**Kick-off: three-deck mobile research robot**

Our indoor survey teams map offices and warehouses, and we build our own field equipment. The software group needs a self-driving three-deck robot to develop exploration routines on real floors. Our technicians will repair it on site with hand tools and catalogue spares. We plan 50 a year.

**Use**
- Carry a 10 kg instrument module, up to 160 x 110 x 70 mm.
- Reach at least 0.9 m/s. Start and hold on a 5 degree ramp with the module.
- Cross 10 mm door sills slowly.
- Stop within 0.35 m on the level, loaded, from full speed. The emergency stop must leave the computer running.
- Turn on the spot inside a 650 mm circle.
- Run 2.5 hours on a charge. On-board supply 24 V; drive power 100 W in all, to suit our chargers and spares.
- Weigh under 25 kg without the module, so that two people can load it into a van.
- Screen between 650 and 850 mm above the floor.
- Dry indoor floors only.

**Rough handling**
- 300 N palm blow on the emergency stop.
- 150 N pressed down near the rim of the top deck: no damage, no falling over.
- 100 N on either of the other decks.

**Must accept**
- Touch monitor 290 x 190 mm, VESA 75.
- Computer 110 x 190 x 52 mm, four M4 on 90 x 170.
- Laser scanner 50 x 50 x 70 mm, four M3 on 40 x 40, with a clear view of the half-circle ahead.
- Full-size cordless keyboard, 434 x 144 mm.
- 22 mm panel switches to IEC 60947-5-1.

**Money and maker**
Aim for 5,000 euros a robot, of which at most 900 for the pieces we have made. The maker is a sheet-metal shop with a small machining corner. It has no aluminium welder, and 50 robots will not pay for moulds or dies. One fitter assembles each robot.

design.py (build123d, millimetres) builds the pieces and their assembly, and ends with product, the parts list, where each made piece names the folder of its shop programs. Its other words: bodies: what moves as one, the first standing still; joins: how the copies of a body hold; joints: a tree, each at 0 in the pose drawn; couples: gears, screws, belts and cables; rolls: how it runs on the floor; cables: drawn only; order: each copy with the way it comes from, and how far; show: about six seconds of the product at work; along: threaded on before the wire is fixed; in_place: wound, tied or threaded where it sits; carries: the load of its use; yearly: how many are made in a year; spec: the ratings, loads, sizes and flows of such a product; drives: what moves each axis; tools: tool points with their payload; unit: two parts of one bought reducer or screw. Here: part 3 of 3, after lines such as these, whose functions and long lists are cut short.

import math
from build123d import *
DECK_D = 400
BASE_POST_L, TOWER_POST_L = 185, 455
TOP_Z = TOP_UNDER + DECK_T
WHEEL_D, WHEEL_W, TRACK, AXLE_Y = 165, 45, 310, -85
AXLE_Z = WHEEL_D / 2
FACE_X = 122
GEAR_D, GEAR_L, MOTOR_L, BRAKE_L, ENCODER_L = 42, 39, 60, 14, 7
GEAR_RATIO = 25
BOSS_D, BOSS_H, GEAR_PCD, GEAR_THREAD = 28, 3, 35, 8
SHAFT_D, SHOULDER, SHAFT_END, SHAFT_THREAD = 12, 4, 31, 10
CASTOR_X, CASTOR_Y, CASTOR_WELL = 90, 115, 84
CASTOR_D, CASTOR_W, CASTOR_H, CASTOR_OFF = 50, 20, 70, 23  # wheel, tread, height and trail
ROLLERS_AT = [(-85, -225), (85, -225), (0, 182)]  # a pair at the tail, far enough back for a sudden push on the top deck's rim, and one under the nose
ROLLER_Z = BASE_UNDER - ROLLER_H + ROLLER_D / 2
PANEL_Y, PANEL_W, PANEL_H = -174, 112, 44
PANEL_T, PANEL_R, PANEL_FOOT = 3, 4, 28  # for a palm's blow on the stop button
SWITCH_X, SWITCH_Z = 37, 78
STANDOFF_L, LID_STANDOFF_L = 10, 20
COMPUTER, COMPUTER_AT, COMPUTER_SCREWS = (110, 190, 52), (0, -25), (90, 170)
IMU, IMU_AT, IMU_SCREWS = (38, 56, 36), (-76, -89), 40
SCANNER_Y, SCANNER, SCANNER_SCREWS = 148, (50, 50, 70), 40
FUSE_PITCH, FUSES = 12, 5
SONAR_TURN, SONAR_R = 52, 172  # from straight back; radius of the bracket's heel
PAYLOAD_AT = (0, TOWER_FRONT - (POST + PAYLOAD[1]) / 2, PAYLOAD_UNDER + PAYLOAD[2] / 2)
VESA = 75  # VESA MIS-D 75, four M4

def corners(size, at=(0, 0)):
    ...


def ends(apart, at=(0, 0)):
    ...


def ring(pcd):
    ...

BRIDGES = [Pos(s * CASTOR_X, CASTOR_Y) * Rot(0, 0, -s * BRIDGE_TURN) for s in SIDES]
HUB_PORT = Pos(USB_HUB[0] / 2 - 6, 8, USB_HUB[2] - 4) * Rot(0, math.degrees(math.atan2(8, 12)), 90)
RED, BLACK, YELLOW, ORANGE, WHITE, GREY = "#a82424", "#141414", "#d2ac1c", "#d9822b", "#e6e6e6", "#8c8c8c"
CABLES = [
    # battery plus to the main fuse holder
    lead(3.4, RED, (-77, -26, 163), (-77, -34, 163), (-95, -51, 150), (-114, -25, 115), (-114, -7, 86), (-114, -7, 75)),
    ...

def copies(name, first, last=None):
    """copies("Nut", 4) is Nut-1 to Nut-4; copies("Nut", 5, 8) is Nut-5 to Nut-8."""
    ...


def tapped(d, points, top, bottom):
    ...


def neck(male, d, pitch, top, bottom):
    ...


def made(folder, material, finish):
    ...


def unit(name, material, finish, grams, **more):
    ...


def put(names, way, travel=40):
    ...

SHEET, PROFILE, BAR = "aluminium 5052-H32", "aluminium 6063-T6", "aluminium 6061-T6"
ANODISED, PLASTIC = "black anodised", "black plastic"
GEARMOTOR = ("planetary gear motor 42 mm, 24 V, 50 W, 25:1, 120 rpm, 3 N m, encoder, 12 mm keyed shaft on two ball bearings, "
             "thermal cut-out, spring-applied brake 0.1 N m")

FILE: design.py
WHEEL = "drive wheel 165 x 45, solid rubber tyre on an alloy rim, four holes on 42"
CASTOR = "swivel castor, top plate 60 x 60, 50 x 20 rubber, 40 kg"
ROLLER = "fixed castor, nylon 25 x 13, plate 44 x 28, 33 high, 40 kg"
STOP_BUTTON = "emergency stop button 22 mm, 40 mm low head, twist release, 2 NC"
KEY_SWITCH = "panel key switch 22 mm, 2 positions, maintained, 1 NO, 24 V 10 A"
CHARGE_SOCKET = "DC barrel socket, panel 5.5 x 2.5, M12, 30 V 5 A"
MAIN_HOLDER = "blade fuse holder 32 V, 2 ways with a common feed, fuses 15 and 10 A"
CHARGE_HOLDER = "blade fuse holder 32 V with 5 A fuse"
BRANCH_BLOCK = "blade fuse block 32 V, 5 ways with negative bus, fuses 3, 2, 2, 2 and 5 A"
DISPLAY = "touch monitor 11.6 inch, 12 V 10 W, VESA 75"
TOP, BOTTOM, FRONT, REAR, LEFT, RIGHT = (0, 0, 1), (0, 0, -1), (0, 1, 0), (0, -1, 0), (-1, 0, 0), (1, 0, 0)
HANDS = [(1, "left", -1), (2, "right", 1)]
ENDS = [(1, "left tail", ROLLERS_AT[0]), (2, "right tail", ROLLERS_AT[1]), (3, "nose", ROLLERS_AT[2])]


def four(name, k):
    return copies(name, 4 * k - 3, 4 * k)


def two(name, k):
    return copies(name, 2 * k - 1, 2 * k)


def drive_steps(k, hand, s):
    gearmotor = [f"{part}-{k}" for part in ("Gearbox", "Output shaft", "Motor stator", "Motor rotor", "Motor brake", "Encoder")] + two("Gearbox bearing", k)
    return [{"group": f"{hand} drive", "steps": [{"put": [f"Motor bracket-{k}"]}, put(gearmotor, (-s, 0, 0), 110), put(four("Gearbox screw", k), (s, 0, 0))]},
            put(f"@{hand} drive", TOP, 80)]


def wheel_steps(k, hand, s):
    out = (s, 0, 0)
    return [put(f"Parallel key-{k}", (0, 0, -s), 10), put(f"Wheel hub-{k}", out), put(f"Hub washer-{k}", out), put(f"Hub screw-{k}", out),
            put([f"Rim-{k}", f"Tyre-{k}"], out, 80), put(four("Wheel screw", k), out)]


def castor_steps(k, hand, s):
    return [{"group": f"{hand} castor", "steps": [
                {"put": [f"Castor bridge-{k}"]}, put([f"Castor {part}-{k}" for part in ("plate", "fork", "wheel")], BOTTOM),
                put(four("Castor bolt", k), TOP),
                *[{"put": pair, "path": [[0, 0, -12], list(BRIDGES[k - 1].y_axis.direction * far)]}
                  for pair, far in ((four("Castor nut", k)[:2], -50), (four("Castor nut", k)[2:], 50))]]},
            {"put": [f"@{hand} castor"], "path": [[0, 10, 2], [0, 0, 80]]}]


def sonar_steps(k, hand, s):
    out = (s * math.sin(math.radians(SONAR_TURN)), -math.cos(math.radians(SONAR_TURN)), 0)
    return [{"group": f"{hand} sonar", "steps": [{"put": [f"Sonar bracket-{k}"]}, put(two("Sonar press nut", k), BOTTOM),
                                                 put(two("Sonar spacer", k), out), put(f"Sonar-{k}", out), put(two("Sonar screw", k), out)]},
            put(f"@{hand} sonar", BOTTOM)]


product = {
    "name": "Three-deck mobile research robot",
    "yearly": 50,
    "pieces": {
        "Base plate": made("base_plate", SHEET, ANODISED),
        "Lower deck": made("lower_deck", SHEET, ANODISED),
        "Middle deck": made("middle_deck", SHEET, ANODISED),
        "Top deck": made("top_deck", SHEET, ANODISED),
        "Base post": made("base_post", PROFILE, ANODISED),
        "Tower post": made("tower_post", PROFILE, ANODISED),
        "Angle bracket": made("angle_bracket", PROFILE, ANODISED),
        "Motor bracket": made("motor_bracket", BAR, ANODISED),
        "Cross stiffener": made("cross_stiffener", PROFILE, ANODISED),
        "Wheel hub": made("wheel_hub", BAR, "aluminium"),
        "Hub washer": made("hub_washer", "stainless steel 304", "stainless steel"),
        "Castor bridge": made("castor_bridge", SHEET, ANODISED),
        "Castor shim": made("castor_shim", SHEET, ANODISED),
        "Battery tray": made("battery_tray", SHEET, ANODISED),
        "Battery pad": made("battery_pad", "foam", "black foam"),
        "Switch panel": made("switch_panel", SHEET, ANODISED),
        "Driver case": made("driver_case", SHEET, "#5a5a5c anodised"),
        "Driver lid": made("driver_lid", SHEET, "#5a5a5c anodised"),
        "Driver board": made("driver_board", "FR4", "green"),
        "Controller board": made("controller_board", "FR4", "black"),
        "Scanner bracket": made("scanner_bracket", SHEET, ANODISED),
        "Sonar bracket": made("sonar_bracket", SHEET, ANODISED),
        "Monitor bracket": made("monitor_bracket", SHEET, ANODISED),

        "Gearbox": unit(GEARMOTOR, "steel", "black paint", 190, threads=tapped(4, ring(GEAR_PCD), 0, -GEAR_THREAD)),
        "Gearbox bearing": unit(GEARMOTOR, "bearing steel", "steel", 8),
        "Output shaft": unit(GEARMOTOR, "steel", "steel", 140, threads=tapped(4, [(0, 0)], SHAFT_END, SHAFT_END - SHAFT_THREAD)),
        "Motor stator": unit(GEARMOTOR, "steel", "black paint", 290),
        "Motor rotor": unit(GEARMOTOR, "steel and copper", "copper", 190),
        "Motor brake": unit(GEARMOTOR, "steel", "black paint", 80),
        "Encoder": unit(GEARMOTOR, "ABS", PLASTIC, 20),
        "Parallel key": unit("parallel key DIN6885 A 4 x 4 x 20, steel C45", "steel C45", "bright steel", 2.4),
        "Rim": unit(WHEEL, "aluminium", "black paint", 260),
        "Tyre": unit(WHEEL, "rubber", "black rubber", 470),
        "Castor plate": unit(CASTOR, "zinc steel", "zinc steel", 86),
        "Castor fork": unit(CASTOR, "zinc steel", "zinc steel", 93),
        "Castor wheel": unit(CASTOR, "rubber", "grey", 33),
        "Roller fork": unit(ROLLER, "mild steel", "black paint", 36),
        "Roller": unit(ROLLER, "PA6", PLASTIC, 7),

        "Battery": unit("LiFePO4 battery pack 24 V 12 Ah, 30 A, with protection board and thermistor", "cells in an ABS case", PLASTIC, 3000),
        "Battery strap": unit("cinch strap 20 x 600 with buckle", "nylon webbing", "black fabric", 15, flexible=True),
        "Relay": unit("automotive relay 24 V, 40 A, 1 NO, with coil diode and fixing tab", "PA6", PLASTIC, 38),
        "Main fuse holder": unit(MAIN_HOLDER, "PA6", PLASTIC, 35),
        "Main fuse": unit(MAIN_HOLDER, "PA6", "blue plastic", 1),
        "Key fuse": unit(MAIN_HOLDER, "PA6", "red plastic", 1),
        "Charge fuse holder": unit(CHARGE_HOLDER, "PA6", PLASTIC, 35),
        "Charge fuse": unit(CHARGE_HOLDER, "PA6", "#b08850 plastic", 1),
        "Fuse block": unit(BRANCH_BLOCK, "PA6", PLASTIC, 160),
        "Branch fuse": unit(BRANCH_BLOCK, "PA6", "dark grey plastic", 1),
        "Converter 12 V": unit("DC-DC converter 24 V to 12 V, 5 A, potted", "aluminium", ANODISED, 170),
        "Converter 19 V": unit("DC-DC converter 24 V to 19 V, 5 A, potted", "aluminium", ANODISED, 170),
        "Converter 5 V": unit("DC-DC converter module 24 V to 5 V, 3 A", "FR4", "#1f6f78 plastic", 14),
        "Stop body": unit(STOP_BUTTON, "PA6", PLASTIC, 14, threads=neck(True, 22, 1.5, -0.5, -13)),
        "Stop head": unit(STOP_BUTTON, "PA6", "#d0301e plastic", 14),
        "Stop nut": unit(STOP_BUTTON, "PA6", PLASTIC, 3, threads=neck(False, 22, 1.5, -PANEL_T, -PANEL_T - 5)),
        "Stop contacts": unit(STOP_BUTTON, "PA6", "grey plastic", 28),
        "Key switch body": unit(KEY_SWITCH, "PA6", "dark grey plastic", 12, threads=neck(True, 22, 1.5, -2, -13)),
        "Key switch lock": unit(KEY_SWITCH, "zinc alloy", "black paint", 18),
        "Switch key": unit(KEY_SWITCH, "brass", "nickel", 6),
        "Key switch nut": unit(KEY_SWITCH, "PA6", PLASTIC, 3, threads=neck(False, 22, 1.5, -PANEL_T, -PANEL_T - 5)),
        "Key switch contacts": unit(KEY_SWITCH, "PA6", PLASTIC, 20),
        "Charge socket": unit(CHARGE_SOCKET, "PA6", "dark grey plastic", 2.5, threads=neck(True, 12, 1, 0, -14)),
        "Charge socket nut": unit(CHARGE_SOCKET, "brass", "nickel", 2, threads=neck(False, 12, 1, -PANEL_T, -PANEL_T - 4)),

        "Computer": unit("mini computer, 32 GB, 19 V 65 W", "aluminium and ABS", "#242424 plastic", 1250, threads=tapped(4, corners(COMPUTER_SCREWS), 0, 8)),
        "Inertial unit": unit("inertial measurement unit, 6 axes, temperature compensated, USB 5 V 0.5 W", "aluminium", ANODISED, 90, threads=tapped(3, ends(IMU_SCREWS), 0, 8)),
        "Laser scanner": unit("2D laser scanner, 270 degrees, 10 m, Ethernet, 12 V 4 W", "PC", PLASTIC, 130, threads=tapped(3, corners((SCANNER_SCREWS, SCANNER_SCREWS)), 0, 8)),
        "Sonar": unit("ultrasonic range sensor 40 kHz, 3.3 V", "FR4 and aluminium", "dark grey plastic", 9),
        "USB hub": unit("powered USB hub, 5 ports, 5 V", "ABS", PLASTIC, 70),
        "Radio": unit("USB wireless network adapter, 5 V 1 W", "ABS", "white plastic", 25),
        "Serial adapter": unit("USB serial adapter, 3.3 V signals", "ABS", "white plastic", 12),
        "Receiver": unit("USB receiver of the cordless keyboard and mouse", "ABS", "white plastic", 3),
        "Monitor": unit(DISPLAY, "ABS", PLASTIC, 850, threads=tapped(4, corners((VESA, VESA)), 0, 8)),
        "Screen": unit(DISPLAY, "LCD panel", "#a9a9ab plastic", 220),
        "Monitor lamp": unit(DISPLAY, "PC", "#5548d8 plastic", 0.1),
        "Keyboard": unit("cordless keyboard, 104 keys", "ABS", "#1c1c1c plastic", 520),
        "Mouse": unit("cordless mouse", "ABS", "#262626 plastic", 90),

        "Tape pad": unit("self-adhesive hook-and-loop pad 40 x 20, mated pair", "nylon", "black fabric", 1),
        "Lower grommet": unit("rubber grommet for a 30 mm hole, 30 x 25, 4 mm panel", "rubber", "black rubber", 4.5, flexible=True),
        "Upper grommet": unit("rubber grommet for a 30 mm hole, 30 x 25, 3 mm panel", "rubber", "black rubber", 4, flexible=True),
        "Hatch edging": unit("rubber U edging for a 4 mm panel, cut to 205", "rubber", "black rubber", 3, flexible=True),
        "Cable clip": unit("nylon P-clip 4 mm, 10 wide, M4, black", "PA6", PLASTIC, 0.6, flexible=True),
        "Encoder clip": unit("nylon P-clip 2.8 mm, 10 wide, M4, black", "PA6", PLASTIC, 0.5, flexible=True),
        "Cable tie": unit("cable tie 3.6 x 200, nylon, 180 N", "PA66", PLASTIC, 1, flexible=True),
        "USB plug": unit("USB-A plug, moulded on its lead", "PVC", PLASTIC, 6),
        "Video plug": unit("HDMI plug, moulded on its lead", "PVC", PLASTIC, 9),
        "Power plug": unit("DC barrel plug 5.5 x 2.5, moulded on its lead", "PVC", PLASTIC, 5),
        "Sound plug": unit("3.5 mm jack plug, moulded on its lead", "PVC", PLASTIC, 3),
        "Network plug": unit("8P8C plug with boot, on its lead", "PC", PLASTIC, 4),
        "Supply plug": unit("Mega-Fit plug, 2 poles, keyed and latching, 23 A, crimped on 2.5 mm2", "PA66", PLASTIC, 3),
        "Motor plug": unit("Mini-Fit Jr plug, 4 poles, keyed and latching, 8 A, crimped on 0.75 mm2", "PA66", PLASTIC, 2),
        "Stop plug": unit("Micro-Fit plug, 2 poles, keyed and latching, 5 A, crimped on its leads", "PA66", PLASTIC, 0.6),
        "Control plug": unit("Micro-Fit plug, 12 poles, keyed and latching, crimped on its lead", "PA66", PLASTIC, 2),
        "Outlet plug": unit("two-pole T connector with blanking cap, 24 V 20 A", "PA6", RED + " plastic", 5),
        "Outlet coupler": unit("EC5 connector pair", "PA6", "#2f4fa8 plastic", 12),
        "Monitor coupler": unit("EC2 connector pair", "PA6", "#2f4fa8 plastic", 3),
        "Extension coupler": unit("two-pole latching connector pair, 3 A", "PA6", "#3a1414 plastic", 2),
        "Encoder coupler": unit("four-pole latching connector pair, 3 A", "PA6", YELLOW + " plastic", 3),
        "Feed coupler": unit("single-pole blade connector pair, insulated, 15 A", "PA6", YELLOW + " plastic", 3),

        "Hammer nut": unit("quarter-turn slot nut M5 for a 6 mm slot", "mild steel", "zinc steel", 1, threads=tapped(5, [(0, 0)], 1.3, -3.1)),
        **{name: unit(f"brass board pillar M3 x {long} with a 6 mm stud", "brass", "brass", grams,
                      threads=neck(True, 3, 0.5, 0, -6) + neck(False, 3, 0.5, long, long - 6))
           for name, long, grams in (("Board standoff", STANDOFF_L, 2.2), ("Lid standoff", LID_STANDOFF_L, 4.5))},
        "Sonar spacer": unit("round spacer M2 x 3, bore 2.2, outside 4, nylon", "PA6", PLASTIC, 0.03),
        "Roller screw": {"bought": "ISO7380 M4x6", "finish": "blackened steel"},
        "Angle bolt": {"bought": "ISO7380 M5x16", "finish": "blackened steel"},

        **{name: {"bought": size, "finish": "zinc steel"} for size, names in {
            "ISO4762 M2x8": ["Sonar screw"], "ISO4762 M4x12": ["Gearbox screw", "Hub screw"], "ISO4762 M5x14": ["Wheel screw"],
            "ISO7380 M3x6": ["Lid screw", "Board screw"], "ISO7380 M3x8": ["Scanner screw", "Sonar bracket screw"], "ISO7380 M3x10": ["Inertial unit screw"],
            "ISO7380 M4x6": ["Base screw", "Deck screw", "Converter screw"], "ISO7380 M4x8": ["Clip screw", "Monitor bracket screw", "VESA screw"],
            "ISO7380 M4x10": ["Computer screw", "Panel screw"], "ISO7380 M5x8": ["Slot screw", "Case screw"], "ISO7089 M4": ["Clip washer"], "ISO7089 M5": ["Case washer"],
            "ISO7380 M5x16": ["Base post screw", "Tower post screw", "Bridge bolt"],
            "ISO7380 M6x16": ["Castor bolt"], "ISO7380 M6x20": ["Bracket bolt"], "ISO7380 M6x25": ["Stiffener bolt"],
            "ISO7040 M5": ["Angle nut", "Bridge nut"], "ISO7040 M6": ["Bracket nut", "Castor nut"], "ISO2338 4x10": ["Dowel"], "ISO2338 6x10": ["Post dowel"],
            "CLINCH M3": ["Sonar press nut"], "CLINCH M4": ["Panel press nut", "Monitor press nut"], "STANDOFF M3x10": ["Case standoff"],
        }.items() for name in names},
    },
    "bodies": {
        "frame": ["Base plate-1"],
        **{f"{hand} wheel": [f"{part}-{k}" for part in ("Output shaft", "Parallel key", "Wheel hub", "Hub washer", "Hub screw", "Rim", "Tyre")] + four("Wheel screw", k)
           for k, hand, s in HANDS},
        **{f"{hand} {body}": [f"{part}-{k}"] for k, hand, s in HANDS
           for body, part in (("rotor", "Motor rotor"), ("swivel", "Castor fork"), ("castor wheel", "Castor wheel"))},
        **{f"{end} roller": [f"Roller-{k}"] for k, end, at in ENDS},
        "stop button": ["Stop head-1"],
        "key": ["Key switch lock-1", "Switch key-1"],
    },
    "joins": [
        *[[name, "Base plate-1", "press"] for name in copies("Dowel", 4) + copies("Post dowel", 6)],
        *[[name, "Switch panel-1", "press"] for name in copies("Panel press nut", 2)],
        *[[name, "Monitor bracket-1", "press"] for name in copies("Monitor press nut", 4)],
        *[[name, f"Sonar bracket-{k}", "press"] for k in (1, 2) for name in two("Sonar press nut", k)],
        *[[name, "Driver case-1", "press"] for name in copies("Case standoff", 4)],
        *[[name, "Computer-1", "press"] for name in [*copies("USB plug", 3), "Video plug-1", "Power plug-1", "Sound plug-1", "Network plug-1", "Receiver-1"]],
        *[[name, "Monitor-1", "press"] for name in ("USB plug-4", "Video plug-2", "Power plug-2", "Sound plug-2")],
        ["Serial adapter-1", "USB hub-1", "press"],
        *[[name, "Fuse block-1", "press"] for name in copies("Branch fuse", FUSES)],
        *[["Tape pad-1", name, "glue"] for name in ("Lower deck-1", "USB hub-1")],
        *[["Tape pad-2", name, "glue"] for name in ("Lower deck-1", "Radio-1")],
        # Medium thread locker, which a key undoes
        *[[name, f"{seat}-{k}", "glue"] for k in (1, 2)
          for names, seat in ((four("Wheel screw", k), "Wheel hub"), ([f"Hub screw-{k}"], "Output shaft"), (four("Gearbox screw", k), "Gearbox")) for name in names],
        *[[f"{post} screw-{k + 1}", f"{post}-{k % count + 1}", "glue"] for post, count in (("Base post", 6), ("Tower post", 4)) for k in range(2 * count)],
        *[[name, "Battery-1", "tie"] for name in copies("Battery strap", 2)],
        *[[name, "Tower post-2", "tie"] for name in copies("Cable tie", 2)],
        ["Keyboard-1", "Middle deck-1", "rests"],
        ["Mouse-1", "Top deck-1", "rests"],
    ],
    "joints": [
        *[joint for k, hand, s in HANDS for joint in (
            {"name": f"{hand} wheel", "type": "hinge", "on": "frame", "moves": f"{hand} wheel", "at": [s * TRACK / 2, AXLE_Y, AXLE_Z], "axis": LEFT},
            {"name": f"{hand} rotor", "type": "hinge", "on": "frame", "moves": f"{hand} rotor", "at": [s * (FACE_X - GEAR_L), AXLE_Y, AXLE_Z], "axis": LEFT},
            {"name": f"{hand} swivel", "type": "hinge", "on": "frame", "moves": f"{hand} swivel", "at": [s * CASTOR_X, CASTOR_Y, CASTOR_H], "axis": TOP},
            {"name": f"{hand} castor wheel", "type": "hinge", "on": f"{hand} swivel", "moves": f"{hand} castor wheel",
             "at": [s * CASTOR_X, CASTOR_Y - CASTOR_OFF, CASTOR_D / 2], "axis": LEFT})],
        *[{"name": f"{end} roller", "type": "hinge", "on": "frame", "moves": f"{end} roller", "at": [*at, ROLLER_Z], "axis": LEFT} for k, end, at in ENDS],
        # The stop button latches and is turned to let go, and the key has a detent at each end, all inside the bought switches
        {"name": "stop button", "type": "slide", "on": "frame", "moves": "stop button", "at": [-SWITCH_X, PANEL_Y, SWITCH_Z], "axis": FRONT, "range": [0, 5]},
        {"name": "key", "type": "hinge", "on": "frame", "moves": "key", "at": [SWITCH_X, PANEL_Y, SWITCH_Z], "axis": REAR, "range": [0, 90]},
    ],
    "couples": [{"follows": f"{hand} rotor", "drive": f"{hand} wheel", "ratio": GEAR_RATIO, "between": [f"Motor rotor-{k}", f"Output shaft-{k}"], "unit": True}
                for k, hand, s in HANDS],
    # 120 rpm on 165 mm tyres is 1.04 m/s. With the payload, 0.5 m/s2 up a slope of 5 degrees asks 1.9 N m of each wheel.
    # The driver board holds each motor to 6 A, driving or braking, which is the peak torque. Beyond 2.5 m/s2 the robot leans on its tail rollers and drops back.
    # Without current each spring brake holds 0.1 x 25 = 2.5 N m at its wheel; that slope asks 1.1, and from full speed they stop 30 kg in 0.3 m.
    # To be pushed by hand, it is switched on, and the controller frees the brakes and holds the motors' current at nought.
    "drives": [{"joint": f"{hand} wheel", "by": [f"Motor stator-{k}", f"Motor rotor-{k}"], "rated": 3, "peak": 6, "speed": 720, "brake": True} for k, hand, s in HANDS],
    "rolls": {"along": FRONT, "wheels": [[f"{hand} {joint}", f"{part}-{k}"] for joint, part in (("wheel", "Tyre"), ("castor wheel", "Castor wheel")) for k, hand, s in HANDS]},
    "tools": [{"on": "Tower post-3", "at": PAYLOAD_AT, "payload_kg": 10}],
    "carries": [{"on": copies("Tower post", 3, 4), "newtons": 100}, {"on": ["Lower deck-1"], "newtons": 100}, {"on": ["Middle deck-1"], "newtons": 100}],
    "cables": CABLES,
    "order": [
        {"put": ["Base plate-1"]},
        *[step for side in HANDS for step in castor_steps(*side)],
        put(copies("Bridge bolt", 8), BOTTOM, 70), put(copies("Bridge nut", 8), TOP),
        *[put([f"Roller fork-{k}", f"Roller-{k}"], BOTTOM) for k, end, at in ENDS], put(copies("Roller screw", 12), BOTTOM),
        put(copies("Dowel", 4) + copies("Post dowel", 6), TOP),
        *[step for side in HANDS for step in drive_steps(*side)],
        put(copies("Bracket bolt", 4) + copies("Stiffener bolt", 4), TOP, 80), put("Cross stiffener-1", BOTTOM), put(copies("Bracket nut", 8), BOTTOM),
        {"group": "switch panel", "steps": [
            {"put": ["Switch panel-1"]}, put(copies("Panel press nut", 2), TOP, 60),
            put("Charge socket-1", REAR), put("Charge socket nut-1", FRONT),
            put(["Stop body-1", "Stop head-1"], REAR), put("Stop nut-1", FRONT),
            put(["Key switch body-1", "Key switch lock-1", "Switch key-1"], REAR), put("Key switch nut-1", FRONT),
            put("Stop contacts-1", FRONT), put("Key switch contacts-1", FRONT)]},
        put("@switch panel", TOP, 80), put(copies("Panel screw", 2), BOTTOM),
        {"group": "driver", "steps": [
            {"put": ["Base post-2"]}, put("Hammer nut-9", TOP, 80), put("Hammer nut-10", TOP, 80),
            {"group": "case", "steps": [{"put": ["Driver case-1"]}, put(copies("Case standoff", 4), REAR)]},
            put("@case", FRONT), put(copies("Case washer", 2), FRONT, 50), put(copies("Case screw", 2), FRONT, 50),
            put("Driver board-1", FRONT), put(copies("Lid standoff", 4), FRONT), put("Driver lid-1", FRONT), put(copies("Lid screw", 4), FRONT)]},
        put("@driver", TOP, 80), put(["Base post-1", *copies("Base post", 3, 6)], TOP, 80), put(copies("Base post screw", 6), BOTTOM),
        put(["Main fuse holder-1", "Main fuse-1", "Key fuse-1"], TOP, 80), put(["Charge fuse holder-1", "Charge fuse-1"], TOP, 80),
        put(["Battery tray-1", "Relay-1"], TOP, 80), put(copies("Base screw", 9), TOP, 80), put("Battery pad-1", TOP, 80),
        *[step for side in HANDS for step in wheel_steps(*side)],
        {"group": "lower deck", "steps": [
            {"put": ["Lower deck-1"]}, put(copies("Lower grommet", 2), TOP), put("Hatch edging-1", TOP),
            put(copies("Tower post", 4), TOP),
            put(copies("Hammer nut", 4), TOP, TOWER_POST_L), put(copies("Hammer nut", 5, 8), TOP, TOWER_POST_L),
            put(copies("Angle bracket", 6), FRONT), put(copies("Slot screw", 6), FRONT),
            put(copies("Angle bracket", 7, 8), REAR), put(copies("Slot screw", 7, 8), REAR),
            put(copies("Angle bolt", 4), BOTTOM), put(copies("Angle nut", 4), TOP),
            put(copies("Tower post screw", 4), BOTTOM),  # the foot angles have clocked the posts
            put("Computer-1", LEFT, 260), put(copies("Computer screw", 4), BOTTOM),
            put("Inertial unit-1", TOP, 60), put(copies("Inertial unit screw", 2), BOTTOM),
            {"group": "scanner", "steps": [{"put": ["Scanner bracket-1"]}, put("Laser scanner-1", TOP), put(copies("Scanner screw", 4), BOTTOM)]},
            put("@scanner", TOP), put(["Fuse block-1", *copies("Branch fuse", FUSES)], TOP, 60), put(copies("Deck screw", 4), TOP, 90),
            put(["Converter 12 V-1", "Converter 19 V-1"], BOTTOM), put(copies("Converter screw", 4), BOTTOM),
            put([*copies("Cable clip", 2), "Encoder clip-1"], BOTTOM), put(copies("Clip washer", 3), BOTTOM), put(copies("Clip screw", 3), BOTTOM),
            *[step for side in HANDS for step in sonar_steps(*side)], put(copies("Sonar bracket screw", 4), TOP),
            put(copies("Board standoff", 6), TOP), put(["Controller board-1", "Converter 5 V-1"], TOP), put(copies("Board screw", 6), TOP)]},
        put("@lower deck", TOP, 80), put(copies("Base post screw", 7, 12), TOP),
        *[put(two("Castor shim", k), BRIDGES[k - 1].y_axis.direction, 70) for k, hand, s in HANDS],  # the frame is stiff now, and is levelled
        put(["Supply plug-1", "Stop plug-1", *copies("Motor plug", 2)], BOTTOM, 20), put("Control plug-1", RIGHT, 12),
        put(copies("Tape pad", 2), TOP), put(["USB hub-1", "Radio-1"], TOP), put("Serial adapter-1", HUB_PORT.z_axis.direction),
        put(["USB plug-1", "USB plug-2", "Video plug-1", "Sound plug-1"], RIGHT, 15), put(["USB plug-3", "Receiver-1", "Power plug-1", "Network plug-1"], LEFT, 15),
        put("Middle deck-1", TOP, 240), put(copies("Angle bolt", 5, 8), TOP), put(copies("Angle nut", 5, 8), BOTTOM),
        put("Top deck-1", TOP), put(copies("Tower post screw", 5, 8), TOP), put(copies("Upper grommet", 2), TOP),
        {"group": "monitor", "steps": [
            {"put": ["Monitor bracket-1"]}, put(copies("Monitor press nut", 4), TOP), put(["Monitor-1", "Screen-1", "Monitor lamp-1"], TOP),
            put(copies("VESA screw", 4), BOTTOM), put(["USB plug-4", "Video plug-2", "Power plug-2", "Sound plug-2"], REAR, 60)]},
        put("@monitor", TOP), put(copies("Monitor bracket screw", 4), BOTTOM),
        {"put": copies("Cable tie", 2), "in_place": "tied"},
        put(["Outlet plug-1", "Outlet coupler-1", "Monitor coupler-1", "Extension coupler-1", "Encoder coupler-1", "Feed coupler-1"], REAR, 90),
        # The battery goes in last, from the left between two posts, and is changed the same way.
        {"put": ["Battery-1"], "path": [[0, 0, 22], [0, 95, 0], [-300, 0, 0]]}, {"put": copies("Battery strap", 2), "in_place": "threaded"},
        {"put": ["Keyboard-1"], "path": [[0, 0, 10], [-440, -70, 0]]}, put("Mouse-1", RIGHT, 60),
    ],
    "show": [
        {"move": {"roll": 700}, "seconds": 2.6},
        {"move": {"roll": 600, "left swivel": 180, "right swivel": -180}, "seconds": 1},
        {"move": {"roll": 0}, "seconds": 2.2},
        {"move": {"stop button": 5}, "seconds": 0.3},
        {"move": {"key": 90}, "seconds": 0.4},
    ],
    "spec": {"grams": 20000, "size": [None, None, 746], "volts": 24, "watts": 100, "run_hours": 2.5, "mates": [["Monitor bracket-1", "VESA 75"]],
             "loads": [{"on": "Stop body-1", "newtons": 300, "way": FRONT, "at": [-SWITCH_X, PANEL_Y, SWITCH_Z]},
                       {"on": "Top deck-1", "newtons": 150, "way": BOTTOM, "at": [20 - DECK_D / 2, 0, TOP_Z]},
                       *[{"joint": f"{hand} wheel", "newton_metres": 6} for k, hand, s in HANDS]]},
}
